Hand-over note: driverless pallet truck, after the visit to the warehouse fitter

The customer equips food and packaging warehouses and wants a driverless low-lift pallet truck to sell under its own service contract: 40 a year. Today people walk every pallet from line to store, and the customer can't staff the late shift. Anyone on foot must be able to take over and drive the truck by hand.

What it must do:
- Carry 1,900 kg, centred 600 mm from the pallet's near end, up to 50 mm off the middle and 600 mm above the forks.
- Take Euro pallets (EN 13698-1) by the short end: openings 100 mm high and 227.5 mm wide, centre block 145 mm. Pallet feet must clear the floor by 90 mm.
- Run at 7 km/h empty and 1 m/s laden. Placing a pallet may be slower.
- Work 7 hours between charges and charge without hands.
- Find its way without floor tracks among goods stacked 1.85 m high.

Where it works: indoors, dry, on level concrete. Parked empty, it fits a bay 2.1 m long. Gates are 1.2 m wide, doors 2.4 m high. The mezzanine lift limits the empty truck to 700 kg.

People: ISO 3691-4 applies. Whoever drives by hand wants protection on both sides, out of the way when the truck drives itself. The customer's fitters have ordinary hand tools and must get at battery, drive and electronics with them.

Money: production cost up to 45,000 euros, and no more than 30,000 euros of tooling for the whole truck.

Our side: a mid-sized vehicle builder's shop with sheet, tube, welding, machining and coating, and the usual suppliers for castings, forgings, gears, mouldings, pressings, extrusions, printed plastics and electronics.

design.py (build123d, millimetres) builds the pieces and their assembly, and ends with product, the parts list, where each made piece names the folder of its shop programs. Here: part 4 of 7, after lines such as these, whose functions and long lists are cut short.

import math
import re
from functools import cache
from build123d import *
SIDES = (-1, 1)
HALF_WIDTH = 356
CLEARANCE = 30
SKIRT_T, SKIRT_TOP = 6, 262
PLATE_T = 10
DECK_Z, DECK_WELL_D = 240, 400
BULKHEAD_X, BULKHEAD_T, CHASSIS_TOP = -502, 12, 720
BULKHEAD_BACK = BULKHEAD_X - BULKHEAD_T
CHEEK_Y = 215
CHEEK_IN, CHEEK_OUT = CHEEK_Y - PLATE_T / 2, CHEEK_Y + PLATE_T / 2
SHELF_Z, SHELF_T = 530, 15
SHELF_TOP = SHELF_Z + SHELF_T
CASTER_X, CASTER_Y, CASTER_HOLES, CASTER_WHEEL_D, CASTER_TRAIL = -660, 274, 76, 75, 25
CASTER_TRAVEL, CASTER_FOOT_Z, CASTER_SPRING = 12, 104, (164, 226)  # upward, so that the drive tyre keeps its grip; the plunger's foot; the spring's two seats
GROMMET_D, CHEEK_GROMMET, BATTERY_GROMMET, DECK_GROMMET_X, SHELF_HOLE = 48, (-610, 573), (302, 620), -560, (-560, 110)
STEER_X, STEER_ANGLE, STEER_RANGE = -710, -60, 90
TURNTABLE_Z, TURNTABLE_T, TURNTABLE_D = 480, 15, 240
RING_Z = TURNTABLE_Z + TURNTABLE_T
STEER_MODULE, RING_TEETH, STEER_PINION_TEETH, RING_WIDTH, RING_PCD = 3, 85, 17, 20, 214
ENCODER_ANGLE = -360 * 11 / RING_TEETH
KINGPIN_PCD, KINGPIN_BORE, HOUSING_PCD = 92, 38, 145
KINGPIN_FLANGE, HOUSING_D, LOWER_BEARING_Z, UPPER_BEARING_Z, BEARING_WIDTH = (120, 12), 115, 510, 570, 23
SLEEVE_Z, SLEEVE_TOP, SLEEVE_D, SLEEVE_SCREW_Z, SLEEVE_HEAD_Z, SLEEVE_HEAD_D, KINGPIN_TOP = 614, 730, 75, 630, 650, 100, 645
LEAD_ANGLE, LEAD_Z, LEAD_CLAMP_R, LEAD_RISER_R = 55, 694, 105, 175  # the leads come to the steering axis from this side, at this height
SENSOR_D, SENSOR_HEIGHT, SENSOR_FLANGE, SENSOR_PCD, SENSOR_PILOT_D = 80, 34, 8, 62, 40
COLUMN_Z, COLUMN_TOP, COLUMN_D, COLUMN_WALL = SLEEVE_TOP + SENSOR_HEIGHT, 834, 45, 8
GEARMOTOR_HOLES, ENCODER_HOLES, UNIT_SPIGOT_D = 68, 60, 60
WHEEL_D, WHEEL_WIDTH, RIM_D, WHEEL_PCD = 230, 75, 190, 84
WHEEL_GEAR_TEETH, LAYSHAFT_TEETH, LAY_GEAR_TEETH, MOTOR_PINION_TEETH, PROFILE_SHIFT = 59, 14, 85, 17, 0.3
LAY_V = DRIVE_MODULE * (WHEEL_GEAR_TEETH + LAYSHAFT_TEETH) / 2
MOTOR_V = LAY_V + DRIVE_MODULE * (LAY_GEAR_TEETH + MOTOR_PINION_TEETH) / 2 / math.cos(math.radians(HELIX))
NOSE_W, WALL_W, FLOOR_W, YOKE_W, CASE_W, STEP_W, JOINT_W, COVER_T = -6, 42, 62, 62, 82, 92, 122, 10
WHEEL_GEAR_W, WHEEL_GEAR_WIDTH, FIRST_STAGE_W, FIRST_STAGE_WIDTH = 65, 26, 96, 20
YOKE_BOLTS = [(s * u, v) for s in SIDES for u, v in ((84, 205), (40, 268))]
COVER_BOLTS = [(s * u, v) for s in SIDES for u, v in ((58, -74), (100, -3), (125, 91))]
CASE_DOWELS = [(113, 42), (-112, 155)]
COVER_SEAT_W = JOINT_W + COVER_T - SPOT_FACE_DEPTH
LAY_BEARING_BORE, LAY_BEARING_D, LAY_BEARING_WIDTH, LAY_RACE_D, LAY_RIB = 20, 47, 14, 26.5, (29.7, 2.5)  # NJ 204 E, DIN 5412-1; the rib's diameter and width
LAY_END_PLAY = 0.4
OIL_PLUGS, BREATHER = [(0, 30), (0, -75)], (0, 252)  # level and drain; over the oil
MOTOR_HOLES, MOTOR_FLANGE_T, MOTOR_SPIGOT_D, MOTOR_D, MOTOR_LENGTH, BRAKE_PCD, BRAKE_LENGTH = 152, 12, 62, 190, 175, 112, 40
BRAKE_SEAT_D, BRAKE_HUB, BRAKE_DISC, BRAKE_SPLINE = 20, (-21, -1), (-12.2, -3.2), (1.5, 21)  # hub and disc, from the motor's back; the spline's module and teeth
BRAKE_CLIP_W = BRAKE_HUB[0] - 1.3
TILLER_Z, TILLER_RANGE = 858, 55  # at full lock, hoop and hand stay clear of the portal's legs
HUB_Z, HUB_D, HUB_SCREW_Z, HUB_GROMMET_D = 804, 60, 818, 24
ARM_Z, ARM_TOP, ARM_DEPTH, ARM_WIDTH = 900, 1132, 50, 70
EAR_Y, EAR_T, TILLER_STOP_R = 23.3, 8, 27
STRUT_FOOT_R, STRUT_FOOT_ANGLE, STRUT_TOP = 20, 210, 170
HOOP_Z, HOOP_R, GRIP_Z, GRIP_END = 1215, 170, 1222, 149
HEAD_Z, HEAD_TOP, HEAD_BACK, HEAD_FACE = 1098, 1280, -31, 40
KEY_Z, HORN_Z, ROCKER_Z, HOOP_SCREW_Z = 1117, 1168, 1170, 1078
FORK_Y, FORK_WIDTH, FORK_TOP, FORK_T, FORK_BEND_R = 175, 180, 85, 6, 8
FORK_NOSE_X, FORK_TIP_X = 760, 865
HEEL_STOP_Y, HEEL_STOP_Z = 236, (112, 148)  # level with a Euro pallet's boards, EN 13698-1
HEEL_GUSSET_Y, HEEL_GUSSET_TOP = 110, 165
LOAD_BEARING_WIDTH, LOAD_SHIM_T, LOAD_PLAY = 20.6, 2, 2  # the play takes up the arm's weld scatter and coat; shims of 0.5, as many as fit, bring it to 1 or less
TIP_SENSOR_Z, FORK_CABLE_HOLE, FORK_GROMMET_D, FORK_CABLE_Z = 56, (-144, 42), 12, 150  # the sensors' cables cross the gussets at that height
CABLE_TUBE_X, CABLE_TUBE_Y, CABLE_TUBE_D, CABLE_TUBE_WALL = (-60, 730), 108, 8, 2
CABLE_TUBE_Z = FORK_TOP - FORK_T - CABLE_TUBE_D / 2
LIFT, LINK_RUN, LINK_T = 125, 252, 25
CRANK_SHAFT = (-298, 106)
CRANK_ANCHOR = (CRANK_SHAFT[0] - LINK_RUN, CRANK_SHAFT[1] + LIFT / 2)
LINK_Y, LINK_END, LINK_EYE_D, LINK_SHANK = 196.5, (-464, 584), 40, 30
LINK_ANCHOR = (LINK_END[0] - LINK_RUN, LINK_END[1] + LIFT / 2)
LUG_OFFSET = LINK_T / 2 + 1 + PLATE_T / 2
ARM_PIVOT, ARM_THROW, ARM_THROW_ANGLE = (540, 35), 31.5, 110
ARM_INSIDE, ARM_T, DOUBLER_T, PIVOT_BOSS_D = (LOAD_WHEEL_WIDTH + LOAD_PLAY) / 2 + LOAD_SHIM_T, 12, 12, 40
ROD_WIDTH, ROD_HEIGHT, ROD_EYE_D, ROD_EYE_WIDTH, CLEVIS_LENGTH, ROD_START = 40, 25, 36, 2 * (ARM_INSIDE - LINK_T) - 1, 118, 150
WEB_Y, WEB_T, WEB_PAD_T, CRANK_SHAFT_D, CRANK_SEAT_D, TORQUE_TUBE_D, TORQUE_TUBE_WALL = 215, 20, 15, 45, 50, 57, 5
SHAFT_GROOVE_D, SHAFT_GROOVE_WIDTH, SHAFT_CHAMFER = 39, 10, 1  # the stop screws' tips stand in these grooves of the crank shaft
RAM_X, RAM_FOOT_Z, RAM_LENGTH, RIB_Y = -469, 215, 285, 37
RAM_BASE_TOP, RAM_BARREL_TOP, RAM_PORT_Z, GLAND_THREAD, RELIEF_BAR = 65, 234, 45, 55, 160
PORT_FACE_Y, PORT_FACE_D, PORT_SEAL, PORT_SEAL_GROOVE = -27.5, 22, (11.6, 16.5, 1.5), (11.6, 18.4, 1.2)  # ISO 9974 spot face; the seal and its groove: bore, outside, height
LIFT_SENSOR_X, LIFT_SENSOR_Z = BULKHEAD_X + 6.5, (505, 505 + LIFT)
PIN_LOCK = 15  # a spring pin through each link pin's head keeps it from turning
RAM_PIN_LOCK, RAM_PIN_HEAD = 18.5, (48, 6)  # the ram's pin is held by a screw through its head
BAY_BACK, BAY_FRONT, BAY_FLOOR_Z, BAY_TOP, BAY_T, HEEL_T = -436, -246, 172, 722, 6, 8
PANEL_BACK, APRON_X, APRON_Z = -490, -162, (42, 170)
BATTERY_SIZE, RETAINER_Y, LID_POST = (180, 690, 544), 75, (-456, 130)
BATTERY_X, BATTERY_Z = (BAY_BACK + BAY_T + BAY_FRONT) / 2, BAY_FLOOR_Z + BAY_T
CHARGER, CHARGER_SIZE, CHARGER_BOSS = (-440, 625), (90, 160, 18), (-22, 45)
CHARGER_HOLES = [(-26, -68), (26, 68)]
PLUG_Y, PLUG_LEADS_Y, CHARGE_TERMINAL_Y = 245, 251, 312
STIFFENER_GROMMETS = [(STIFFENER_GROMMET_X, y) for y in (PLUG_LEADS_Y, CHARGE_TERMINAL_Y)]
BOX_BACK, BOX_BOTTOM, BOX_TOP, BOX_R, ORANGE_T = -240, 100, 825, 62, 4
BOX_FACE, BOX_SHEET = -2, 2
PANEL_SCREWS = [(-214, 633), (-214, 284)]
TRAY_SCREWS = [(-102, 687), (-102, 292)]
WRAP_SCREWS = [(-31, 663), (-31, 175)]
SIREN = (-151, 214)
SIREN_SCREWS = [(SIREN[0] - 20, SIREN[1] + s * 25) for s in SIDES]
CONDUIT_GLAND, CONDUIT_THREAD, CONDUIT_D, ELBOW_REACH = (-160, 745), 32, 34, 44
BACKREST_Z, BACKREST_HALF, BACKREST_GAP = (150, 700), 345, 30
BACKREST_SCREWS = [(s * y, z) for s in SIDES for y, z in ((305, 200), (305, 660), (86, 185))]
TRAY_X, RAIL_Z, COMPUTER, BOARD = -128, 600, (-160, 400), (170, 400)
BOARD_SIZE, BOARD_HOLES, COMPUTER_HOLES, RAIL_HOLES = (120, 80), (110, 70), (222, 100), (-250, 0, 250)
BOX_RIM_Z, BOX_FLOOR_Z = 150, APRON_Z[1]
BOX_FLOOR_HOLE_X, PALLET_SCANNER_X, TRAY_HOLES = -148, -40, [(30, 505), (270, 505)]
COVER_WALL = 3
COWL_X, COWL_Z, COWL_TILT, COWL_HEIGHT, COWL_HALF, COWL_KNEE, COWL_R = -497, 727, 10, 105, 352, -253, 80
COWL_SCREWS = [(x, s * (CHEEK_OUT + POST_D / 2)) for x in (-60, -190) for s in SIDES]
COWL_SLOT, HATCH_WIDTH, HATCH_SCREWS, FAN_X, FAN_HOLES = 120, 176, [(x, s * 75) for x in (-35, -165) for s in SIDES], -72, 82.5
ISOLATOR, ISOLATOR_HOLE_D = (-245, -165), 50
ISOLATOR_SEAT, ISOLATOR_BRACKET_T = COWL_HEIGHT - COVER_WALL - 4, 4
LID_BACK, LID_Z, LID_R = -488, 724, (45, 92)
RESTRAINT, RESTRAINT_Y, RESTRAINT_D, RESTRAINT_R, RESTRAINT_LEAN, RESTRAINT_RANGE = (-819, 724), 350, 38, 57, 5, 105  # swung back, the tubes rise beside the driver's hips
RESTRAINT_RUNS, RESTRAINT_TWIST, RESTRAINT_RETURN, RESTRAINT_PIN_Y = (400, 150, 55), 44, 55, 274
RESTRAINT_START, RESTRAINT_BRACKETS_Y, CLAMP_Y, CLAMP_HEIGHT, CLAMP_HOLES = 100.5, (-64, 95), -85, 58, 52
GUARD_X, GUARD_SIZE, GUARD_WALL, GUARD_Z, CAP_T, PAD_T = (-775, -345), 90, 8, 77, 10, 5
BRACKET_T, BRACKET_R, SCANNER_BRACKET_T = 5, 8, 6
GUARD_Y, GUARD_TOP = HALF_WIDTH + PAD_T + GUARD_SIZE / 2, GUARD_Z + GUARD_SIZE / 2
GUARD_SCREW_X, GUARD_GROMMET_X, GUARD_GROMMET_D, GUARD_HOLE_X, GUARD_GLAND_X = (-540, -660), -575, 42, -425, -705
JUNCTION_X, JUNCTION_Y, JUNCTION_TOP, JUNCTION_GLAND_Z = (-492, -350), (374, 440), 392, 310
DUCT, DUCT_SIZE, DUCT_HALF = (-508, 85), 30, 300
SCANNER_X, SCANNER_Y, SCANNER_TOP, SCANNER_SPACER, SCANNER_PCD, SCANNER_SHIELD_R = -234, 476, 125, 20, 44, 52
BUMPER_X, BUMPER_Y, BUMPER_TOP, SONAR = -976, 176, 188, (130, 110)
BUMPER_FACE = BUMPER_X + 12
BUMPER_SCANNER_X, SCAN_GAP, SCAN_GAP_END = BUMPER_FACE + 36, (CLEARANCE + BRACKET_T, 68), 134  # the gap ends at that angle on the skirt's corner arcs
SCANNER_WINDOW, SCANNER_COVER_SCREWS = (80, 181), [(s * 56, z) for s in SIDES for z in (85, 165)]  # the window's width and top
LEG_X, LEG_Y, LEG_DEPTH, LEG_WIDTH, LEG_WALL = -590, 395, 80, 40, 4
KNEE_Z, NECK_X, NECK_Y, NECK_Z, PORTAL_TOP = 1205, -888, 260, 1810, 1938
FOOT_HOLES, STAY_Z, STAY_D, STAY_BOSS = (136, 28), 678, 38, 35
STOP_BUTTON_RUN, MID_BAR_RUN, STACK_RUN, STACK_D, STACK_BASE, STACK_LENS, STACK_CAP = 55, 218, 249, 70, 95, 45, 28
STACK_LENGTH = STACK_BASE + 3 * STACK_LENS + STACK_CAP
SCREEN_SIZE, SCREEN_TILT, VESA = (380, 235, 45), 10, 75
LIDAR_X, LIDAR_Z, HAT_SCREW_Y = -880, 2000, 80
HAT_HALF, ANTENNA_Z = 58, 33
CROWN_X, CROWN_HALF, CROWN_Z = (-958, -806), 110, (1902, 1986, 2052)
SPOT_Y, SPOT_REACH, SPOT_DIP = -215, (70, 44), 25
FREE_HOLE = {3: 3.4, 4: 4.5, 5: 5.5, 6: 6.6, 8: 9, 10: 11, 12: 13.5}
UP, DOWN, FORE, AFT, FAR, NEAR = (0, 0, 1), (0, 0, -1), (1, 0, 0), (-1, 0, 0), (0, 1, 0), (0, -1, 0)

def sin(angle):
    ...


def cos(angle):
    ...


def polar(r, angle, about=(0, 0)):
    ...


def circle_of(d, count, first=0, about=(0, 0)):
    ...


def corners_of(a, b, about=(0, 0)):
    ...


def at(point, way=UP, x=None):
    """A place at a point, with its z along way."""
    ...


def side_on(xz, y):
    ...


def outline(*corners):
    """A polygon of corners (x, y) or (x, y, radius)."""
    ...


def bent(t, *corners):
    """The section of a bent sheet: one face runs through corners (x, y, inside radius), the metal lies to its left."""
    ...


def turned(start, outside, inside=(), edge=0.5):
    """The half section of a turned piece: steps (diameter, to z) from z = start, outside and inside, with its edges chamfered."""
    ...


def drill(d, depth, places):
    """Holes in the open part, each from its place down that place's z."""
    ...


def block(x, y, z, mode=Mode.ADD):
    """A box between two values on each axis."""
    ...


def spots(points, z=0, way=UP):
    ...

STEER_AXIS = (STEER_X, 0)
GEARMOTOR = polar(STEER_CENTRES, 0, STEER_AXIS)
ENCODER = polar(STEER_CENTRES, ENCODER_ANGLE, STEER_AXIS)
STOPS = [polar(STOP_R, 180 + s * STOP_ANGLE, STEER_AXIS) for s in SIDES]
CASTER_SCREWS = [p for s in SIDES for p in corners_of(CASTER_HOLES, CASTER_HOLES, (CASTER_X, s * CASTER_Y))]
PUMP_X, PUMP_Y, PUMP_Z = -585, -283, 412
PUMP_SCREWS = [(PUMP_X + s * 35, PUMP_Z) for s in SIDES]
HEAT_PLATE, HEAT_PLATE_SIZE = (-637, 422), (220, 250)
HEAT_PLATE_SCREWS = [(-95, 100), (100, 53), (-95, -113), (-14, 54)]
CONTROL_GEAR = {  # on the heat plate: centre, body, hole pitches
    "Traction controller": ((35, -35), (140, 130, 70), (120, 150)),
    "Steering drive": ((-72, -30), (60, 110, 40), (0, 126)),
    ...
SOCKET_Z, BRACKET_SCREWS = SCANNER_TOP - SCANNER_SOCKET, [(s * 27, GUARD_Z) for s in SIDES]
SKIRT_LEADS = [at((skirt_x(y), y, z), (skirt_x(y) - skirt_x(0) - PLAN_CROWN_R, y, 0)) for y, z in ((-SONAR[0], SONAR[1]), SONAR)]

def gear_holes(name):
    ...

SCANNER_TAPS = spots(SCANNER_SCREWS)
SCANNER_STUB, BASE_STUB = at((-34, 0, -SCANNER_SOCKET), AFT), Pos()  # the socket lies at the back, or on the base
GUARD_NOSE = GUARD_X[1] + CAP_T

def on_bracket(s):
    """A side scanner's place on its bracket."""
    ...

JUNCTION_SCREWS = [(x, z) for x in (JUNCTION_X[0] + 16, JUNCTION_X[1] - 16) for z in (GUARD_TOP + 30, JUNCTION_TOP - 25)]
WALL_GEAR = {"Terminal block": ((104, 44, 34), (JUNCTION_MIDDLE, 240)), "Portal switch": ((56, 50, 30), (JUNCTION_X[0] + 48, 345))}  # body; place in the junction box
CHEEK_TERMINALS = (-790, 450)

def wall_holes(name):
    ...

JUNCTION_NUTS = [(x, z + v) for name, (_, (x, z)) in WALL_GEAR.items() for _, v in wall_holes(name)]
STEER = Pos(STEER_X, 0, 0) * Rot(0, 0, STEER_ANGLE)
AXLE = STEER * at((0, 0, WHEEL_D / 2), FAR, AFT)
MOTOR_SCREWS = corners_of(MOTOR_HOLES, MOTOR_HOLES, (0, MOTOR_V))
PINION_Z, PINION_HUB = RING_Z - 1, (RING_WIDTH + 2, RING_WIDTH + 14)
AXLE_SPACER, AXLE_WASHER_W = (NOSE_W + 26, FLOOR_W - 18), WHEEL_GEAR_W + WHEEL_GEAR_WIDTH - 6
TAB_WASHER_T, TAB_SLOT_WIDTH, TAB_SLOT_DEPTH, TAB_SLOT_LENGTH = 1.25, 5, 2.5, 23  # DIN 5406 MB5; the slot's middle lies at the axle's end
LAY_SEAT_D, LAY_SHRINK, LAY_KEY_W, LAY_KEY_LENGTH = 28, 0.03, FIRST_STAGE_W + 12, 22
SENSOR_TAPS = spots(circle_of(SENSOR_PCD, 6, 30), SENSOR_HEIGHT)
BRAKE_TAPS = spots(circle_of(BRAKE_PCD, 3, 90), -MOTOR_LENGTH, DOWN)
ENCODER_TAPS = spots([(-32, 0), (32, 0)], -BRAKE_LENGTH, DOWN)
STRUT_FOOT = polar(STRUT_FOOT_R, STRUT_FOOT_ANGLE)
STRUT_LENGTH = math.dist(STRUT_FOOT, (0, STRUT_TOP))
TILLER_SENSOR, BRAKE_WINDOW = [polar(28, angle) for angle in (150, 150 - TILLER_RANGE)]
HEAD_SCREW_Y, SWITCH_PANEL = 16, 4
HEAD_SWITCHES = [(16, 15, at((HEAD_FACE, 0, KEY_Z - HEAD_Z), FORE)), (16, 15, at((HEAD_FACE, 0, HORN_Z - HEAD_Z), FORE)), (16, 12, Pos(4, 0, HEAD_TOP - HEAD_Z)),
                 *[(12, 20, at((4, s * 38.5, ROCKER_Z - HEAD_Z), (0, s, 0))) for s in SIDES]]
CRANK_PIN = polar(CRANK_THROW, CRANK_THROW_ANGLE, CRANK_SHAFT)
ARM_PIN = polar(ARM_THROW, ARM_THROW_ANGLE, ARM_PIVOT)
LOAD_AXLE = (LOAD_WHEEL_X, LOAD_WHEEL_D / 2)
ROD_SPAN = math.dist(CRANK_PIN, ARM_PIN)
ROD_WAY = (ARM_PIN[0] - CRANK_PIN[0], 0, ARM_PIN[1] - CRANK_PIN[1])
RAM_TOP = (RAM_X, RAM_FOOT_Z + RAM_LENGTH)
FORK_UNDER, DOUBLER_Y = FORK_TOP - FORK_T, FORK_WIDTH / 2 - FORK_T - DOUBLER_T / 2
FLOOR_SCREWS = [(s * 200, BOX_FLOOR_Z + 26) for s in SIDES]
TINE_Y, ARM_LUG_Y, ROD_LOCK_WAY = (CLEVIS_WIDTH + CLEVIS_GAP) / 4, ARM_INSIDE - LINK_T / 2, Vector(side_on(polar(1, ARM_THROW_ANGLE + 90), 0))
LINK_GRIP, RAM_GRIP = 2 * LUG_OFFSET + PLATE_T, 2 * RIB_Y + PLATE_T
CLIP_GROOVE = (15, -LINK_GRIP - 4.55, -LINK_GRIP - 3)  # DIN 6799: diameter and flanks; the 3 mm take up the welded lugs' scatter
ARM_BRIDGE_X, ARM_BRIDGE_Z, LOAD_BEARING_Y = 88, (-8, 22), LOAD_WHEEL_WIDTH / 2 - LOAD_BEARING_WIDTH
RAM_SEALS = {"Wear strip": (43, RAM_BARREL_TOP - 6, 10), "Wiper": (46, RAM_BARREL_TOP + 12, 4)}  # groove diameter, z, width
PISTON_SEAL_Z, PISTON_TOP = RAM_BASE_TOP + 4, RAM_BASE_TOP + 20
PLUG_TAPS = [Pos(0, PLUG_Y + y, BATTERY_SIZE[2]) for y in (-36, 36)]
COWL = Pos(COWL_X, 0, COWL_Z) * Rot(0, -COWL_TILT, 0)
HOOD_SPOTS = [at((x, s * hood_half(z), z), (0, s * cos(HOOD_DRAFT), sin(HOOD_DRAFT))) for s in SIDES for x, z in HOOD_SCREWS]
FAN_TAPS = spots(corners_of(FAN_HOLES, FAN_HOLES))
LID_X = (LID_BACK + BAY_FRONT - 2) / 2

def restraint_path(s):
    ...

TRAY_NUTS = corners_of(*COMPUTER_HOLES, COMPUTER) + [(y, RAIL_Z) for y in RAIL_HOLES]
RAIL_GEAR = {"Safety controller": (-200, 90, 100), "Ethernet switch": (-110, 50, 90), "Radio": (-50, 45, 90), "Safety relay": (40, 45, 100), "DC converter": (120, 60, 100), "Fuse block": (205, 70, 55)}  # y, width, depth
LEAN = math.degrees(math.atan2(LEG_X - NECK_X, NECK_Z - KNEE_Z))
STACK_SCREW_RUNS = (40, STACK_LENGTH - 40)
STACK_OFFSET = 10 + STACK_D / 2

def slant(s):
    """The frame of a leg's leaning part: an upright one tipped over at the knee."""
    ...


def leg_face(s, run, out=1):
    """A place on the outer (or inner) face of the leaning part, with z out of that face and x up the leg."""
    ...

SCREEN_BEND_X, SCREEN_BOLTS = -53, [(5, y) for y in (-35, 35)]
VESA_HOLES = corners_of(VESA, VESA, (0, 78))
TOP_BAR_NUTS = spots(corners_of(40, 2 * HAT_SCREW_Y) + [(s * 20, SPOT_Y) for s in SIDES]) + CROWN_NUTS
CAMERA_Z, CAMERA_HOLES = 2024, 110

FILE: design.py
SPOT_SEATS = [at((s * (reach + 24 * sin(SPOT_DIP)), 0, 24 * cos(SPOT_DIP)), (s * cos(SPOT_DIP), 0, -sin(SPOT_DIP))) for s, reach in zip(SIDES, SPOT_REACH)]


@cache
def make_spot_bracket():
    (back, front), x, z = SPOT_REACH, 38 * sin(SPOT_DIP), 38 * cos(SPOT_DIP)
    with BuildPart() as part:
        extrude(Plane.XZ * bent(BRACKET_T, (-back - x, z), (-back, 0, BRACKET_R), (front, 0, BRACKET_R), (front + x, z)), 25, both=True)
        drill(FREE_HOLE[6], BRACKET_T, spots([(s * 20, 0) for s in SIDES], BRACKET_T))
        drill(FREE_HOLE[8], BRACKET_T, SPOT_SEATS)
    return part.part


@cache
def make_spot_lamp():
    """Bought blue warning spot, on its M8 stud."""
    with BuildPart() as part:
        revolve(Plane.XZ * outline((0, -13), (4, -13), (4, 0), (9, 0), (9, 12), (31, 30, 26), (31, 66), (27, 66), (27, 62), (0, 62)), Axis.Z)
    return part.part


@cache
def make_spot_lens():
    with BuildPart() as part:
        revolve(Plane.XZ * outline((0, 62), (27, 62), (27, 67), (12, 72, 30), (0, 72)), Axis.Z)
    return part.part


@cache
def make_stack_bracket():
    """Holds a light stack by both ends; x runs up the leg from the stack's foot."""
    high = STACK_OFFSET + 22
    with BuildPart() as part:
        extrude(Plane.XZ * bent(3, (-3, high), (-3, 0, 3), (STACK_LENGTH + 3, 0, 3), (STACK_LENGTH + 3, high)), 30, both=True)
        fillet(part.edges().filter_by(Axis.X).group_by(Axis.Z)[-1], 20)
        drill(FREE_HOLE[6], 3, spots([(run, 0) for run in STACK_SCREW_RUNS], 3))
        drill(FREE_HOLE[6], STACK_LENGTH + 6, [at((-3, 0, STACK_OFFSET), AFT)])
        drill(10, 3, [at((-3, 15, STACK_OFFSET - 12), AFT)])
    return part.part


@cache
def make_stack_part(length, tapped=None):
    """The base, a lens or the cap of a bought light stack."""
    with BuildPart() as part:
        revolve(turned(0, [(STACK_D, length)], edge=1.5), Axis.Z)
        if tapped:
            drill(6, 12, [at((0, 0, length if tapped == UP else 0), tapped)])
    return part.part


@cache
def make_stop_button():
    """Bought two-channel stop button, on its collar at z = 0."""
    with BuildPart() as part:
        revolve(Plane.XZ * outline((0, -30), (11, -30), (11, 0), (14, 0), (14, 8), (10, 8), (10, 18), (17, 20), (17, 32, 7), (0, 32)), Axis.Z)
    return part.part


@cache
def make_screen_bracket():
    """VESA 75; origin at its bend, with z up the screen's back."""
    slope, t = LEAN - SCREEN_TILT, BRACKET_T
    foot = at((0, 0, 0), (-sin(slope), 0, cos(slope)), (cos(slope), 0, sin(slope)))
    with BuildPart() as part:
        extrude(Plane.XZ * bent(t, (0, 130), (0, 0, BRACKET_R), polar(80, slope)), 55, both=True)
        drill(FREE_HOLE[4], t, [at((t, y, z), FORE) for y, z in VESA_HOLES])
        drill(FREE_HOLE[8], t, [foot * Pos(x - SCREEN_BEND_X, y, t) for x, y in SCREEN_BOLTS])
    return part.part


SCREEN_TAPS = [at((0, y, z), FORE) for y, z in VESA_HOLES]


@cache
def make_screen():
    """Bought touchscreen, facing the tiller; origin as its bracket's."""
    wide, high, deep = SCREEN_SIZE
    with BuildPart() as part:
        with BuildSketch(Plane.YZ), Locations((0, 31)):
            RectangleRounded(wide, high, 12)
        extrude(amount=-deep)
        chamfer(part.faces().sort_by(Axis.X)[-1].edges(), 8)
        block((-deep, 1.5 - deep), (20 - wide / 2, wide / 2 - 20), (51 - high / 2, 11 + high / 2), Mode.SUBTRACT)
        with BuildSketch(Plane.YZ.offset(-10)), Locations((wide / 2 - 45, 100)):  # the hood over its sockets
            RectangleRounded(80, 50, 10)
        extrude(amount=42, taper=8)
        drill(4, 9, SCREEN_TAPS)
    return part.part


# ---------------------------------------------------------------- places
def moved(places, z):
    return [place * Pos(0, 0, z) for place in places]


def within(frames, places):
    return [frame * place for frame in frames for place in places]


def on_heat_plate(name):
    return ON_CHEEK * Pos(*CONTROL_GEAR[name][0], -PLATE_T)


def on_orange(points):
    return [at(side_on(p, s * (HALF_WIDTH + ORANGE_T)), (0, s, 0)) for s in SIDES for p in points]


def on_tray(y, z):
    return at((TRAY_X + 3, y, z), FORE, FAR)


def on_rail(name):
    return on_tray(RAIL_GEAR[name][0], RAIL_Z)


def on_legs(z):
    return [Pos(LEG_X, s * LEG_Y, z) for s in SIDES]


def in_gland(name):
    return RAM * Pos(0, 0, RAM_SEALS[name][1] + 0.1)


PAIRS = [(s, k) for s in SIDES for k in SIDES]
CASTERS = [Pos(CASTER_X, s * CASTER_Y, 0) for s in SIDES]
ON_CHEEK = at(side_on(HEAT_PLATE, CHEEK_OUT), NEAR, FORE)
PUMP = Pos(PUMP_X, PUMP_Y, PUMP_Z)
SCANNER_BRACKETS = [Pos(GUARD_NOSE, s * GUARD_Y, 0) for s in SIDES]
SIDE_SCANNERS = [bracket * on_bracket(s) for bracket, s in zip(SCANNER_BRACKETS, SIDES)]
BUMPER_SCANNER, PALLET_SCANNER = Pos(BUMPER_SCANNER_X, 0, SCANNER_TOP) * Rot(0, 0, 180), Pos(PALLET_SCANNER_X, 0, BOX_FLOOR_Z)
SCANNERS = [*SIDE_SCANNERS, BUMPER_SCANNER]
IN_JUNCTION = {name: at(side_on(place, JUNCTION_Y[0] + 3), FAR, AFT) for name, (_, place) in WALL_GEAR.items()}
TERMINAL_BLOCKS = [IN_JUNCTION["Terminal block"], at(side_on(CHEEK_TERMINALS, CHEEK_OUT), FAR, UP)]
CONDUIT_ENDS = [at(side_on(CONDUIT_GLAND, HALF_WIDTH + ORANGE_T), FAR, side_on(polar(1, -45), 0)), at((JUNCTION_X[1], GUARD_Y, JUNCTION_GLAND_Z), FORE)]
KINGPIN_BEARINGS = [STEER * Pos(0, 0, z) for z in (LOWER_BEARING_Z, UPPER_BEARING_Z)]
STEER_MOTOR, TORQUE_SENSOR = Pos(*GEARMOTOR, SHELF_TOP), STEER * Pos(0, 0, SLEEVE_TOP)
PINIONS = [Pos(*GEARMOTOR, PINION_Z), Pos(*ENCODER, PINION_Z) * Rot(0, 0, ENCODER_ANGLE)]
WHEEL = AXLE * Rot(0, 0, 90 + 180 / WHEEL_GEAR_TEETH)
LAY = AXLE * Pos(0, LAY_V, 0) * Rot(0, 0, 90)
MOTOR = AXLE * Pos(0, MOTOR_V, YOKE_W)
ROTOR, BRAKE = MOTOR * Rot(0, 0, 90), MOTOR * Pos(0, 0, -MOTOR_LENGTH)
AXLE_BEARINGS = [AXLE * Pos(0, 0, w) for w in (NOSE_W + 8, FLOOR_W - 18)]
TILLER, HEAD = STEER * Pos(0, 0, TILLER_Z), STEER * Pos(0, 0, HEAD_Z)
STRUT = TILLER * Pos(side_on(STRUT_FOOT, 0)) * Rot(0, math.degrees(math.asin(-STRUT_FOOT[0] / STRUT_LENGTH)), 0)

TILLER_SPOTS = [STEER * at((HEAD_BACK, s * HEAD_SCREW_Y, z), AFT) for z in (HOOP_SCREW_Z, KEY_Z) for s in SIDES]
GRIPS = [STEER * at((0, s * GRIP_END, GRIP_Z), (0, s, 0)) for s in SIDES]
LINK_EYES = [*((xz, s * y) for xz, y in ((CRANK_ANCHOR, FORK_Y), (LINK_ANCHOR, LINK_Y), (LINK_END, LINK_Y)) for s in SIDES), ((RAM_X, RAM_FOOT_Z), 0)]
LINK_PINS = [at(side_on(xz, y + math.copysign(LINK_GRIP / 2, y)), (0, math.copysign(1, y), 0), DOWN if xz == LINK_ANCHOR else UP) for xz, y in LINK_EYES]
RAM, RAM_PIN = Pos(RAM_X, 0, RAM_FOOT_Z), at(side_on(RAM_TOP, RAM_GRIP / 2), FAR, DOWN)
RAM_PORT = RAM * at((0, PORT_FACE_Y, RAM_PORT_Z), NEAR, UP)
CLEVISES = [Pos(side_on(CRANK_PIN, s * FORK_Y)) * Rot(0, Vector(UP).get_angle(Vector(ROD_WAY)), 0) for s in SIDES]
CLEVIS_PINS = within(CLEVISES, [at((0, 0, 0), FAR, FORE)])
ROD_PINS = [at(side_on(ARM_PIN, s * FORK_Y), (0, s, 0), ROD_LOCK_WAY) for s in SIDES]
LOAD_BEARINGS = [at(side_on(LOAD_AXLE, s * FORK_Y + k * LOAD_BEARING_Y), (0, k, 0)) for s, k in PAIRS]
BATTERY, CONTACT_PAD = Pos(BATTERY_X, 0, BATTERY_Z), Pos(side_on(CHARGER, HALF_WIDTH))
RETAINERS = [Pos(LID_POST[0], s * RETAINER_Y, BAY_TOP) for s in SIDES]
COWL_SPOTS, HATCH_SPOTS = [within([COWL], spots(points, COWL_HEIGHT)) for points in (COWL_SCREWS, HATCH_SCREWS)]
DRIVE_FAN = COWL * Pos(FAN_X, 0, COWL_HEIGHT)
LID_SPOTS = spots([(LID_POST[0], s * LID_POST[1]) for s in SIDES], BOX_TOP)
ISOLATOR_PLACE, FOLDED = COWL * Pos(*ISOLATOR, ISOLATOR_SEAT), Pos(side_on(RESTRAINT, 0))
LEADS = Pos(STEER_X, 0, LEAD_Z) * Rot(0, 0, LEAD_ANGLE)
CLAMPS = [FOLDED * at((0, CLAMP_Y, 0), AFT, UP), LEADS * at((LEAD_CLAMP_R, 0, 0), FAR, UP)]  # the restraints' friction, and the leads' grip
BACKREST_SPOTS = [at((BOX_FACE, y, z), FORE) for y, z in BACKREST_SCREWS]
BOARD_SPOTS = [on_tray(*p) for p in corners_of(*BOARD_HOLES, BOARD)]
TOP, LIDAR, SPOTS = Pos(NECK_X, 0, PORTAL_TOP), Pos(LIDAR_X, 0, LIDAR_Z), Pos(NECK_X, SPOT_Y, PORTAL_TOP)
CAMERA, ANTENNA = at((CROWN_X[0], 0, CAMERA_Z), AFT, FAR), TOP * at((0, HAT_HALF, ANTENNA_Z), FAR)
STACK_BRACKETS = [slant(s) * leg_face(s, STACK_RUN) for s in SIDES]
STACK_SPOTS = within(STACK_BRACKETS, spots([(run, 0) for run in STACK_SCREW_RUNS]))
STACKS = within(STACK_BRACKETS, [at((0, 0, STACK_OFFSET), FORE)])
STOP_BUTTONS = [slant(s) * leg_face(s, STOP_BUTTON_RUN) for s in SIDES]

AT = {
    # chassis
    "Skirt": [Pos()],
    "Deck": [Pos(0, 0, DECK_Z)],
    "Bulkhead": [Pos(BULKHEAD_BACK, 0, 0)],
    "Near cheek": [Pos(0, -CHEEK_Y, 0)],
    "Far cheek": [Pos(0, CHEEK_Y, 0)],
    "Steering shelf": [Pos(0, 0, SHELF_Z)],
    "Crank lug": [Pos(side_on(CRANK_ANCHOR, s * FORK_Y + k * LUG_OFFSET)) for s, k in PAIRS],
    "Ram lug": [Pos(RAM_X, s * LUG_OFFSET, RAM_FOOT_Z) for s in SIDES],
    "Link stand": [Pos(side_on(LINK_ANCHOR, s * (LINK_Y - LUG_OFFSET))) for s in SIDES],
    "Restraint bracket": [Pos(side_on(RESTRAINT, y)) for y in RESTRAINT_BRACKETS_Y],
    "Clamp stand": [FOLDED * Pos(CLAMP_HEIGHT / 2, CLAMP_Y, 0)],
    "Lead stand": [LEADS * Pos(LEAD_CLAMP_R, -CLAMP_HEIGHT / 2, 0) * Rot(0, 0, -90)],
    "Stay boss": [at((LEG_X, s * CHEEK_OUT, STAY_Z), (0, s, 0)) for s in SIDES],
    "Steering stop": spots(STOPS, SHELF_TOP),
    "Cover post": moved(HOOD_SPOTS + COWL_SPOTS + LID_SPOTS, -COVER_WALL),
    "Bumper lug": [Pos(0, s * BUMPER_Y, 0) for s in SIDES],
    "Bumper plate": [Pos(BUMPER_FACE, 0, 0)],
    "Bumper step": [Pos(0, 0, BUMPER_TOP)],
    "Bumper sill": [Pos(0, 0, CLEARANCE)],
    "Cable duct": [Pos(side_on(DUCT, 0))],
    "Ultrasonic sensor": [at((BUMPER_FACE - 4, s * SONAR[0], SONAR[1]), AFT) for s in SIDES],
    "Ultrasonic nut": [at((BUMPER_FACE + SKIRT_T, s * SONAR[0], SONAR[1]), FORE) for s in SIDES],
    "Skirt grommet": moved(SKIRT_LEADS, -SKIRT_T - 0.35),
    "Guard grommet": [at((GUARD_GROMMET_X, s * (HALF_WIDTH + PAD_T + GUARD_WALL), GUARD_Z), (0, -s, 0)) for s in SIDES],
    "Caster mount": CASTERS,
    "Caster spring": moved(CASTERS, CASTER_SPRING[0]),
    "Caster plunger": CASTERS,
    "Caster fork": CASTERS,
    "Caster wheel": [c * at((-CASTER_TRAIL, 0, CASTER_WHEEL_D / 2), FAR) for c in CASTERS],
    "Caster screw": spots(CASTER_SCREWS, DECK_Z - 10, DOWN),
    "Heat plate": [ON_CHEEK],
    "Heat plate screw": within([ON_CHEEK], spots(HEAT_PLATE_SCREWS, -PLATE_T, DOWN)),
    "Traction controller": [on_heat_plate("Traction controller")],
    "Steering drive": [on_heat_plate("Steering drive")],
    "Line contactor": [on_heat_plate("Line contactor")],
    "Pump contactor": [on_heat_plate("Pump contactor")],
    "Main fuse": [on_heat_plate("Main fuse")],
    "Control gear screw": within([ON_CHEEK], spots([p for name in CONTROL_GEAR for p in gear_holes(name)], -PLATE_T - 7, DOWN)),
    "Power unit": [PUMP],
    "Pump screw": [at(side_on(p, -CHEEK_IN), FAR) for p in PUMP_SCREWS],
    "Lift sensor": [at((LIFT_SENSOR_X, RIB_Y, z), FORE) for z in LIFT_SENSOR_Z],
    "Sensor nut": [at((BULKHEAD_X, RIB_Y, z), FORE) for z in LIFT_SENSOR_Z] + [at((FORK_TIP_X - 9.25, s * FORK_Y, TIP_SENSOR_Z), AFT, UP) for s in SIDES] + [ANTENNA * at((0, 0, -3), DOWN)],
    "Plate grommet": [at(side_on(CHEEK_GROMMET, CHEEK_OUT), NEAR), Pos(DECK_GROMMET_X, CASTER_Y, DECK_Z)],
    "Bulkhead grommet": [at((BULKHEAD_BACK, y, z), FORE) for y, z in (BATTERY_GROMMET, (PUMP_Y, PUMP_Z))],
    # guards
    "Near guard": [Pos(0, -GUARD_Y, GUARD_Z)],
    "Far guard": [Pos(0, GUARD_Y, GUARD_Z)],
    "Guard pad": [Pos(GUARD_GROMMET_X, s * (HALF_WIDTH + PAD_T / 2), GUARD_Z) for s in SIDES],
    "Guard cap": [Pos(GUARD_X[0] - CAP_T, s * GUARD_Y, GUARD_Z) for s in SIDES],
    "Guard nose": [Pos(GUARD_X[1], s * GUARD_Y, GUARD_Z) for s in SIDES],
    "Guard screw": [at((x, s * (HALF_WIDTH - SKIRT_T), GUARD_Z + k * 20), (0, -s, 0)) for s, k in PAIRS for x in GUARD_SCREW_X],
    "Near scanner bracket": SCANNER_BRACKETS[:1],
    "Far scanner bracket": SCANNER_BRACKETS[1:],
    "Scanner shield": [bracket * Pos(0, 0, CLEARANCE + BRACKET_T / 2) * Rot(turn, 0, 0) for bracket, turn in zip(SCANNER_BRACKETS, (180, 0))],
    "Scanner bracket screw": within(SCANNER_BRACKETS, [at((SCANNER_BRACKET_T, y, z), FORE) for y, z in BRACKET_SCREWS]),
    "Scanner grommet": within(SCANNER_BRACKETS, [at((0, 0, SOCKET_Z), FORE)]),
    "Scanner cover": [Pos(BUMPER_FACE, 0, 0)],
    "Scanner shelf": moved([BUMPER_SCANNER], SCANNER_SPACER),
    "Scanner cover screw": [at((BUMPER_FACE - BRACKET_T, y, z), AFT) for y, z in SCANNER_COVER_SCREWS],
    "Scanner": SIDE_SCANNERS,
    "Bumper scanner": [BUMPER_SCANNER],
    "Scanner optics": SCANNERS,
    "Scanner plug": moved([*within(SIDE_SCANNERS, [SCANNER_STUB]), BUMPER_SCANNER * BASE_STUB, PALLET_SCANNER * SCANNER_STUB], 2),
    "Scanner spacer": within(SCANNERS, SCANNER_TAPS),
    "Scanner screw": moved(within(SCANNERS, SCANNER_TAPS), SCANNER_SPACER + SCANNER_BRACKET_T),
    "Junction box": [Pos()],
    "Junction grommet": [Pos(GUARD_HOLE_X, GUARD_Y, GUARD_TOP - GUARD_WALL)],
    "Terminal block": TERMINAL_BLOCKS,
    "Portal switch": [IN_JUNCTION["Portal switch"]],
    "Terminal screw": within(TERMINAL_BLOCKS, spots(wall_holes("Terminal block"), 3)) + within([IN_JUNCTION["Portal switch"]], spots(wall_holes("Portal switch"), 3)),
    "Junction cover": [Pos()],
    "Junction screw": [at(side_on(p, JUNCTION_Y[1] + BOX_SHEET), FAR) for p in JUNCTION_SCREWS],
    "Cable gland": [Pos(GUARD_GLAND_X, GUARD_Y, GUARD_TOP)],
    # steering
    "Kingpin housing": [Pos(STEER_X, 0, SHELF_Z)],
    "Housing screw": spots(circle_of(HOUSING_PCD, 6, 30, STEER_AXIS), SHELF_TOP),
    "Kingpin bearing outer": KINGPIN_BEARINGS,
    "Kingpin bearing inner": KINGPIN_BEARINGS,
    "Kingpin seal": [STEER * Pos(0, 0, RING_Z + KINGPIN_FLANGE[1])],
    "Kingpin nut": [STEER * Pos(0, 0, UPPER_BEARING_Z + BEARING_WIDTH)],
    "Dust cap": [Pos(STEER_X, 0, UPPER_BEARING_Z + BEARING_WIDTH + 3)],
    "Kingpin": [STEER * Pos(0, 0, RING_Z)],
    "Kingpin screw": within([STEER], spots(circle_of(KINGPIN_PCD, 6), TURNTABLE_Z, DOWN)),
    "Turntable": [STEER * Pos(0, 0, TURNTABLE_Z)],
    "Yoke": [AXLE * Pos(0, 0, YOKE_W)],
    "Yoke gusset": [STEER * Pos(s * 70, YOKE_W, TURNTABLE_Z) for s in SIDES],
    "Ring gear": [Pos(STEER_X, 0, RING_Z)],
    "Ring gear screw": spots(circle_of(RING_PCD, 6, 0, STEER_AXIS), RING_Z + RING_WIDTH),
    "Steering motor": [STEER_MOTOR],
    "Steering motor shaft": [STEER_MOTOR],
    "Steering motor screw": spots(corners_of(GEARMOTOR_HOLES, GEARMOTOR_HOLES, GEARMOTOR), SHELF_TOP + 8),
    "Steering key": [Pos(*GEARMOTOR, PINION_Z + 17) * Pos(6, 0, 0)],
    "Steering pinion": PINIONS[:1],
    "Steering encoder": [Pos(*ENCODER, SHELF_TOP)],
    "Steering encoder shaft": [Pos(*ENCODER, SHELF_TOP) * Rot(0, 0, ENCODER_ANGLE)],
    "Steering encoder screw": spots(corners_of(ENCODER_HOLES, ENCODER_HOLES, ENCODER), SHELF_TOP + 8),
    "Encoder pinion": PINIONS[1:],
    "Pinion set screw": [p * at((-seat - 8, 0, sum(PINION_HUB) / 2), AFT) for p, seat in zip(PINIONS, (9.5, 4))],
    "Column sleeve": [STEER * Pos(0, 0, SLEEVE_Z)],
    "Stop lug": [STEER * Pos(0, 0, SLEEVE_SCREW_Z - PLATE_T / 2)],
    "Kingpin liner": [STEER * Pos(0, 0, KINGPIN_TOP)],
    "Lead insert": CLAMPS[1:],
    "Torque sensor": [TORQUE_SENSOR],
    "Sensor screw": within([TORQUE_SENSOR], spots(circle_of(SENSOR_PCD, 6), SENSOR_FLANGE) + moved(SENSOR_TAPS, SENSOR_FLANGE)),
    "Column": [STEER * Pos(0, 0, COLUMN_Z)],
    "Column flange": [STEER * Pos(0, 0, COLUMN_Z)],
    "Sleeve screw": [STEER * at((0, s * SLEEVE_D / 2, SLEEVE_SCREW_Z), (0, s, 0)) for s in SIDES],
    # drive unit
    "Gear case": [AXLE],
    "Gear cover": [AXLE],
    "Case dowel": within([AXLE], spots(CASE_DOWELS, JOINT_W - 11)),
    "Cover screw": within([AXLE], spots(COVER_BOLTS, COVER_SEAT_W)),
    "Yoke washer": within([AXLE], spots(YOKE_BOLTS, COVER_SEAT_W)),
    "Yoke screw": within([AXLE], spots(YOKE_BOLTS, COVER_SEAT_W + 2.5)),
    "Plug ring": within([AXLE], spots(OIL_PLUGS, COVER_SEAT_W)),
    "Oil plug": within([AXLE], spots(OIL_PLUGS, COVER_SEAT_W + 1.5)),
    "Breather": within([AXLE], spots([BREATHER], COVER_SEAT_W)),
    "Wheel axle": [WHEEL],
    "Axle seal": [AXLE * Pos(0, 0, NOSE_W)],
    "Axle bearing outer": AXLE_BEARINGS,
    "Axle bearing inner": AXLE_BEARINGS,
    "Wheel gear": [WHEEL],
    "Axle spacer": moved([WHEEL], AXLE_SPACER[0]),
    "Tab washer": moved([WHEEL], AXLE_WASHER_W),
    "Axle nut": moved([WHEEL], AXLE_WASHER_W + TAB_WASHER_T),
    "Wheel hub": [WHEEL],
    "Drive tyre": [WHEEL],
    "Tyre band": moved([WHEEL], -WHEEL_WIDTH / 2),
    "Wheel screw": within([WHEEL], spots(circle_of(WHEEL_PCD, 5), -34, DOWN)),
    "Layshaft": [LAY],
    "Lay key": [LAY * Pos(LAY_SEAT_D / 2 - 4, 0, LAY_KEY_W)],
    "Lay gear": [LAY * Pos(0, 0, FIRST_STAGE_W)],
    "Lay shim": [LAY * Pos(0, 0, JOINT_W - 2)],
    "Lay bearing outer": [LAY * Pos(0, 0, w) for w in (FLOOR_W - LAY_BEARING_WIDTH, JOINT_W + LAY_END_PLAY)],
    "Lay bearing inner": [LAY * at((0, 0, FLOOR_W), DOWN), LAY * Pos(0, 0, JOINT_W)],
    "Traction motor": [MOTOR],
    "Traction rotor": [ROTOR],
    "Motor screw": within([AXLE], spots(MOTOR_SCREWS, YOKE_W - MOTOR_FLANGE_T, DOWN)),
    "Motor pinion": [ROTOR * Pos(0, 0, FIRST_STAGE_W - YOKE_W)],
    "Motor key": [ROTOR * Pos(6.5, 0, FIRST_STAGE_W - YOKE_W + 10)],
    "Motor nut": [ROTOR * Pos(0, 0, FIRST_STAGE_W - YOKE_W + FIRST_STAGE_WIDTH)],
    "Brake": [BRAKE],
    "Brake hub": moved([ROTOR], -MOTOR_LENGTH),
    "Brake disc": moved([ROTOR], -MOTOR_LENGTH),
    "Brake key": [ROTOR * Pos(BRAKE_SEAT_D / 2 - 3.5, 0, sum(BRAKE_HUB) / 2 - MOTOR_LENGTH)],
    "Brake circlip": moved([ROTOR], BRAKE_CLIP_W + 0.1 - MOTOR_LENGTH),
    "Brake screw": moved(within([MOTOR], BRAKE_TAPS), BRAKE_LENGTH),
    "Motor encoder": [BRAKE * Pos(0, 0, -BRAKE_LENGTH)],
    "Motor encoder screw": moved(within([BRAKE], ENCODER_TAPS), 3),
    # tiller
    "Tiller hub": [STEER * Pos(0, 0, HUB_Z)],
    "Hub grommet": [STEER * Pos(0, 0, COLUMN_TOP - 6)],
    "Tiller ear": [TILLER * Pos(0, s * EAR_Y, 0) for s in SIDES],
    "Hub screw": [STEER * at((s * HUB_D / 2, 0, HUB_SCREW_Z), (s, 0, 0)) for s in SIDES],
    "Tiller bush": [TILLER * at((0, s * (EAR_Y + EAR_T / 2), 0), (0, -s, 0)) for s in SIDES],
    "Tiller sensor": [TILLER * at(side_on(TILLER_SENSOR, -EAR_Y - EAR_T / 2 - 0.7), NEAR)],
    "Tiller sensor nut": [TILLER * at(side_on(TILLER_SENSOR, EAR_T / 2 - EAR_Y), FAR)],
    "Tiller lug": [TILLER * Pos(0, s * (ARM_WIDTH / 2 - 3), 0) for s in SIDES],
    "Tiller arm": [STEER * Pos(0, 0, ARM_Z)],
    "Tiller shield": [TILLER],
    "Tiller pivot": [TILLER * at((0, -35, 0), FAR)],
    "Tiller stop pin": [TILLER * at((TILLER_STOP_R, -35, 0), FAR)],
    "Strut top pin": [TILLER * at((0, -35, STRUT_TOP), FAR)],
    "Strut foot pin": [TILLER * at(side_on(STRUT_FOOT, -27.5), FAR)],
    "Strut spacer": [TILLER * at(side_on(STRUT_FOOT, s * 4.15), (0, s, 0)) for s in SIDES],
    "Gas spring": [STRUT * Pos(0, 0, STRUT_LENGTH)],
    "Gas spring rod": [STRUT],
    "Tiller dome": [STEER * Pos(0, 0, HUB_Z)],
    "Dome screw": [STEER * at((0, s * 44, HUB_SCREW_Z), (0, s, 0)) for s in SIDES],
    "Tiller hoop": [STEER * Pos(0, 0, HOOP_Z)],
    "Tiller head": [HEAD],
    "Small rivet nut": moved(TILLER_SPOTS, HEAD_BACK + ARM_DEPTH / 2) + STACK_SPOTS + within([TOP], TOP_BAR_NUTS) + HATCH_SPOTS,
    "Tiller washer": TILLER_SPOTS + moved(GRIPS, 13),
    "Tiller screw": moved(TILLER_SPOTS, 1.6),
    "Grip": GRIPS,
    "Grip screw": moved(GRIPS, 14.6),
    "Thumb wheel": moved(GRIPS, 26.5 - GRIP_END),
    "Key switch": [HEAD * HEAD_SWITCHES[0][2]],
    "Horn pad": [HEAD * at((HEAD_FACE, 0, HORN_Z - HEAD_Z), FORE, FAR)],
    "Belly button": [HEAD * HEAD_SWITCHES[2][2]],
    "Lift button": [HEAD * place for _, _, place in HEAD_SWITCHES[3:]],
    # fork frame
    "Fork": [Pos(0, s * FORK_Y, 0) for s in SIDES],
    "Fork nose": [Pos(FORK_NOSE_X, s * FORK_Y, 0) for s in SIDES],
    "Doubler": [Pos(side_on(ARM_PIVOT, s * FORK_Y + k * DOUBLER_Y)) for s, k in PAIRS],
    "Pivot boss": [at(side_on(ARM_PIVOT, s * FORK_Y + k * (DOUBLER_Y - DOUBLER_T / 2)), (0, -k, 0)) for s, k in PAIRS],
    "Cable tube": [Pos(CABLE_TUBE_X[0], s * CABLE_TUBE_Y, CABLE_TUBE_Z) for s in SIDES],
    "Heel web": [Pos(0, s * WEB_Y, 0) for s in SIDES],
    "Web pad": [Pos(side_on(CRANK_SHAFT, s * (WEB_Y - (WEB_T + WEB_PAD_T) / 2))) for s in SIDES],
    "Heel wall": [Pos(BAY_FRONT, 0, 0)],
    "Heel stop": [Pos(0, s * HEEL_STOP_Y, 0) for s in SIDES],
    "Heel gusset": [Pos(0, s * HEEL_GUSSET_Y, 0) for s in SIDES],
    "Fork tie": [Pos(0, 0, FORK_TOP)],
    "Bay wall": [Pos(BAY_BACK, 0, 0)],
    "Bay floor": [Pos(BATTERY_X, 0, BAY_FLOOR_Z)],
    "Bay side": [Pos(0, BAY_T / 2 - HALF_WIDTH, 0)],
    "Far bay side": [Pos(0, HALF_WIDTH - BAY_T / 2, 0)],
    "Apron": [Pos(0, 0, sum(APRON_Z) / 2) * Rot(turn, 0, 0) for turn in (0, 180)],
    "Bay stiffener": [Pos(BAY_BACK, 0, BAY_TOP)],
    "Stiffener grommet": spots(STIFFENER_GROMMETS, BAY_TOP - PLATE_T),
    "Ram rib": [Pos(side_on(RAM_TOP, s * RIB_Y)) for s in SIDES],
    "Link lug": [Pos(side_on(LINK_END, s * LINK_Y + k * LUG_OFFSET)) for s, k in PAIRS],
    "Fork tip sensor": [at((FORK_TIP_X - 1, s * FORK_Y, TIP_SENSOR_Z), FORE) for s in SIDES],
    "Fork grommet": [Pos(FORK_CABLE_HOLE[0], s * (FORK_Y - FORK_CABLE_HOLE[1]), FORK_UNDER) for s in SIDES],
    "Data plate": [Pos(-363, -HALF_WIDTH, 457)],
    # lift linkage
    "Bell crank": [Pos(side_on(CRANK_SHAFT, s * FORK_Y)) for s in SIDES],
    "Torque tube": [at(side_on(CRANK_SHAFT, 0), FAR)],
    "Crank shaft": [at(side_on(CRANK_SHAFT, 0), FAR)],
    "Crank bush": [at(side_on(CRANK_SHAFT, s * (FORK_Y + LINK_T / 2)), (0, -s, 0)) for s in SIDES],
    "Shaft stop screw": [at((CRANK_SHAFT[0] + SHAFT_GROOVE_D / 2 + 30, s * WEB_Y, CRANK_SHAFT[1]), FORE) for s in SIDES],
    "Upper link": [Pos(side_on(LINK_END, s * LINK_Y)) for s in SIDES],
    "Link bush": [at(side_on(xz, y - LINK_T / 2), FAR) for xz, y in LINK_EYES],
    "Ram bush": [at(side_on(RAM_TOP, -LINK_T / 2), FAR)],
    "Link pin": LINK_PINS,
    "Ram pin": [RAM_PIN],
    "Ram pin screw": [RAM_PIN * Pos(RAM_PIN_LOCK, 0, RAM_PIN_HEAD[1])],
    "Link clip": moved(LINK_PINS, CLIP_GROOVE[1] + 0.03),
    "Lock pin": within(LINK_PINS, [Pos(PIN_LOCK, 0, -8)]),
    "Clevis": CLEVISES,
    "Clevis bush": [at(side_on(CRANK_PIN, s * FORK_Y - LINK_T / 2), FAR) for s in SIDES],
    "Clevis pin": CLEVIS_PINS,
    "Rod nut": [c * Pos(0, 0, CLEVIS_LENGTH) * Rot(0, 0, 90) for c in CLEVISES],
    "Rod end": moved(CLEVISES, ROD_START),
    "Push rod": moved(CLEVISES, ROD_SPAN),
    "Rod eye": [at(side_on(ARM_PIN, s * FORK_Y), FAR) for s in SIDES],
    "Rod bush": [at(side_on(ARM_PIN, s * FORK_Y - 30), FAR) for s in SIDES],
    "Rod pin": ROD_PINS,
    "Rod spring pin": within(CLEVIS_PINS, [at((-20, 0, TINE_Y), FORE)]) + within(ROD_PINS, [at((-20, 0, ARM_LUG_Y), FORE)]),
    "Arm cheek": [Pos(side_on(ARM_PIVOT, s * FORK_Y + k * (ARM_INSIDE + ARM_T / 2))) for s, k in PAIRS],
    "Arm lug": [Pos(side_on(ARM_PIVOT, s * FORK_Y + k * ARM_LUG_Y)) for s, k in PAIRS],
    "Arm bridge": [Pos(side_on(ARM_PIVOT, s * FORK_Y)) for s in SIDES],
    "Arm bush": [at(side_on(ARM_PIVOT, s * FORK_Y + k * ARM_INSIDE), (0, -k, 0)) for s, k in PAIRS],
    "Arm pivot": [at(side_on(ARM_PIVOT, s * FORK_Y), (0, s, 0), DOWN) for s in SIDES],
    "Pivot spring pin": [Pos(ARM_PIVOT[0], s * (FORK_Y + DOUBLER_Y), ARM_PIVOT[1] - 20) for s in SIDES],
    "Load axle": [at(side_on(LOAD_AXLE, s * FORK_Y), (0, s, 0), DOWN) for s in SIDES],
    "Axle spring pin": [Pos(LOAD_AXLE[0], s * (FORK_Y + ARM_INSIDE + ARM_T / 2), LOAD_AXLE[1] - 20) for s in SIDES],
    "Load wheel": [at(side_on(LOAD_AXLE, s * FORK_Y), FAR) for s in SIDES],
    "Load bearing outer": LOAD_BEARINGS,
    "Load bearing inner": LOAD_BEARINGS,
    "Load shim": moved(LOAD_BEARINGS, LOAD_BEARING_WIDTH),
    "Play shim": moved(LOAD_BEARINGS, LOAD_BEARING_WIDTH + LOAD_SHIM_T),
    "Load spacer": [at(side_on(LOAD_AXLE, s * FORK_Y - LOAD_BEARING_Y), FAR) for s in SIDES],
    # ram
    "Ram eye": [RAM],
    "Ram base": [RAM],
    "Ram barrel": [RAM],
    "Piston": [RAM],
    "Ram gland": [RAM],
    "Wear strip": [in_gland("Wear strip")],
    "Piston seal": [RAM * Pos(0, 0, PISTON_SEAL_Z + 0.1)],
    "Wiper": [in_gland("Wiper")],
    "Hose fitting": [RAM_PORT],
    "Port seal": moved([RAM_PORT], PORT_SEAL_GROOVE[2] - PORT_SEAL[2]),
    # battery
    "Battery": [BATTERY],
    "Battery plug": [BATTERY * Pos(0, PLUG_Y, BATTERY_SIZE[2])],
    "Plug screw": moved(within([BATTERY], PLUG_TAPS), 7),
    "Battery retainer": RETAINERS,
    "Retainer screw": within(RETAINERS, spots([(0, k * 14) for k in SIDES], BAY_T)),
    "Charging contacts": [CONTACT_PAD],
    "Contact screw": [CONTACT_PAD * at(side_on(p, CHARGER_SIZE[2] - 8), FAR) for p in CHARGER_HOLES],
    # covers
    "Hood": [Pos()],
    "Cowl": [COWL],
    "Cowl hatch": [COWL],
    "Hatch screw": moved(HATCH_SPOTS, BOX_SHEET),
    "Drive fan": [DRIVE_FAN],
    "Fan screw": moved(within([DRIVE_FAN], FAN_TAPS), BOX_SHEET),
    "Lid": [Pos(LID_X, 0, LID_Z)],
    "Cover washer": HOOD_SPOTS + COWL_SPOTS + LID_SPOTS,
    "Hood screw": moved(HOOD_SPOTS, 1.6),

    "Cowl screw": moved(COWL_SPOTS, 1.6),
    "Lid screw": moved(LID_SPOTS, 1.6),
    "Isolator bracket": [ISOLATOR_PLACE],
    "Isolator": [ISOLATOR_PLACE],
    "Isolator knob": [ISOLATOR_PLACE],
    "Isolator nut": moved([ISOLATOR_PLACE], -ISOLATOR_BRACKET_T - 6),
    "Restraint shaft": [FOLDED],
    "Restraint stop pin": [FOLDED * Pos(0, y, -14) for y in RESTRAINT_BRACKETS_Y],
    "Clamp half": within(CLAMPS, [Rot(turn, 0, 0) for turn in (180, 0)]),
    "Clamp cover": CLAMPS,
    "Clamp screw": within(CLAMPS, spots([(s * CLAMP_HOLES / 2, 0) for s in SIDES], CLAMP_HEIGHT / 2 + 3)),
    "Near restraint": [FOLDED],
    "Far restraint": [FOLDED],
    "Restraint pin": [FOLDED * Pos(0, s * RESTRAINT_PIN_Y, -20) for s in SIDES],
    "Tube plug": [FOLDED * at(end @ 1, end % 1) for s in SIDES for end in restraint_path(s)[-1:]],
    "Restraint pad": [FOLDED * Rot(0, RESTRAINT_LEAN, 0) * Pos(0, s * RESTRAINT_Y, -RESTRAINT_R - RESTRAINT_RUNS[0]) for s in SIDES],
    # electronics box
    "Orange plate": [Pos(0, -HALF_WIDTH - ORANGE_T / 2, 0)],
    "Far orange plate": [Pos(0, HALF_WIDTH + ORANGE_T / 2, 0)],
    "Plate screw": on_orange(PANEL_SCREWS),
    "Tray screw": on_orange(TRAY_SCREWS),
    "Vent screw": on_orange(SIREN_SCREWS),
    "Box cover screw": on_orange(WRAP_SCREWS),
    "Siren": [at(side_on(SIREN, -HALF_WIDTH), FAR, FORE)],
    "Fan": [at(side_on(SIREN, HALF_WIDTH), NEAR, FORE)],
    "Conduit gland": CONDUIT_ENDS[1:],
    "Conduit elbow": CONDUIT_ENDS[:1],
    "Gland nut": [place * at((0, 0, -t), DOWN) for place, t in zip(CONDUIT_ENDS, (ORANGE_T, 3))],
    "Box cover": [Pos()],
    "Clinch nut": [p * at((0, 0, -ORANGE_T - t), DOWN) for points, t in ((TRAY_SCREWS, 3), (WRAP_SCREWS, BOX_SHEET)) for p in on_orange(points)] + within(BACKREST_SPOTS, [at((0, 0, -BOX_SHEET), DOWN)])
                  + [at(side_on(p, JUNCTION_Y[1] - 3), NEAR) for p in JUNCTION_SCREWS],
    "Backrest spacer": BACKREST_SPOTS,
    "Backrest": [Pos(BOX_FACE, 0, 0)],
    "Backrest screw": moved(BACKREST_SPOTS, BACKREST_GAP + 3),
    "Box floor": [Pos(BAY_FRONT + HEEL_T, 0, 0)],
    "Box floor screw": [at((BAY_FRONT + HEEL_T + 3, y, z), FORE) for y, z in FLOOR_SCREWS],
    "Floor grommet": [Pos(BOX_FLOOR_HOLE_X, 0, BOX_FLOOR_Z)],
    "Pallet scanner": [PALLET_SCANNER],
    "Pallet scanner optics": [PALLET_SCANNER],
    "Pallet scanner screw": moved(within([PALLET_SCANNER], SCANNER_TAPS), 3),
    "Tray": [Pos(TRAY_X, 0, 0)],
    "Tray nut": [at((TRAY_X, y, z), AFT) for y, z in TRAY_NUTS] + [at(side_on(p, JUNCTION_Y[0]), NEAR) for p in JUNCTION_NUTS],
    "Tray grommet": moved([on_tray(*p) for p in TRAY_HOLES], -3),
    "DIN rail": [on_tray(0, RAIL_Z)],
    "Rail screw": moved([on_tray(y, RAIL_Z) for y in RAIL_HOLES], 1),
    "Safety controller": [on_rail("Safety controller")],
    "Ethernet switch": [on_rail("Ethernet switch")],
    "Radio": [on_rail("Radio")],
    "Safety relay": [on_rail("Safety relay")],
    "DC converter": [on_rail("DC converter")],
    "Fuse block": [on_rail("Fuse block")],
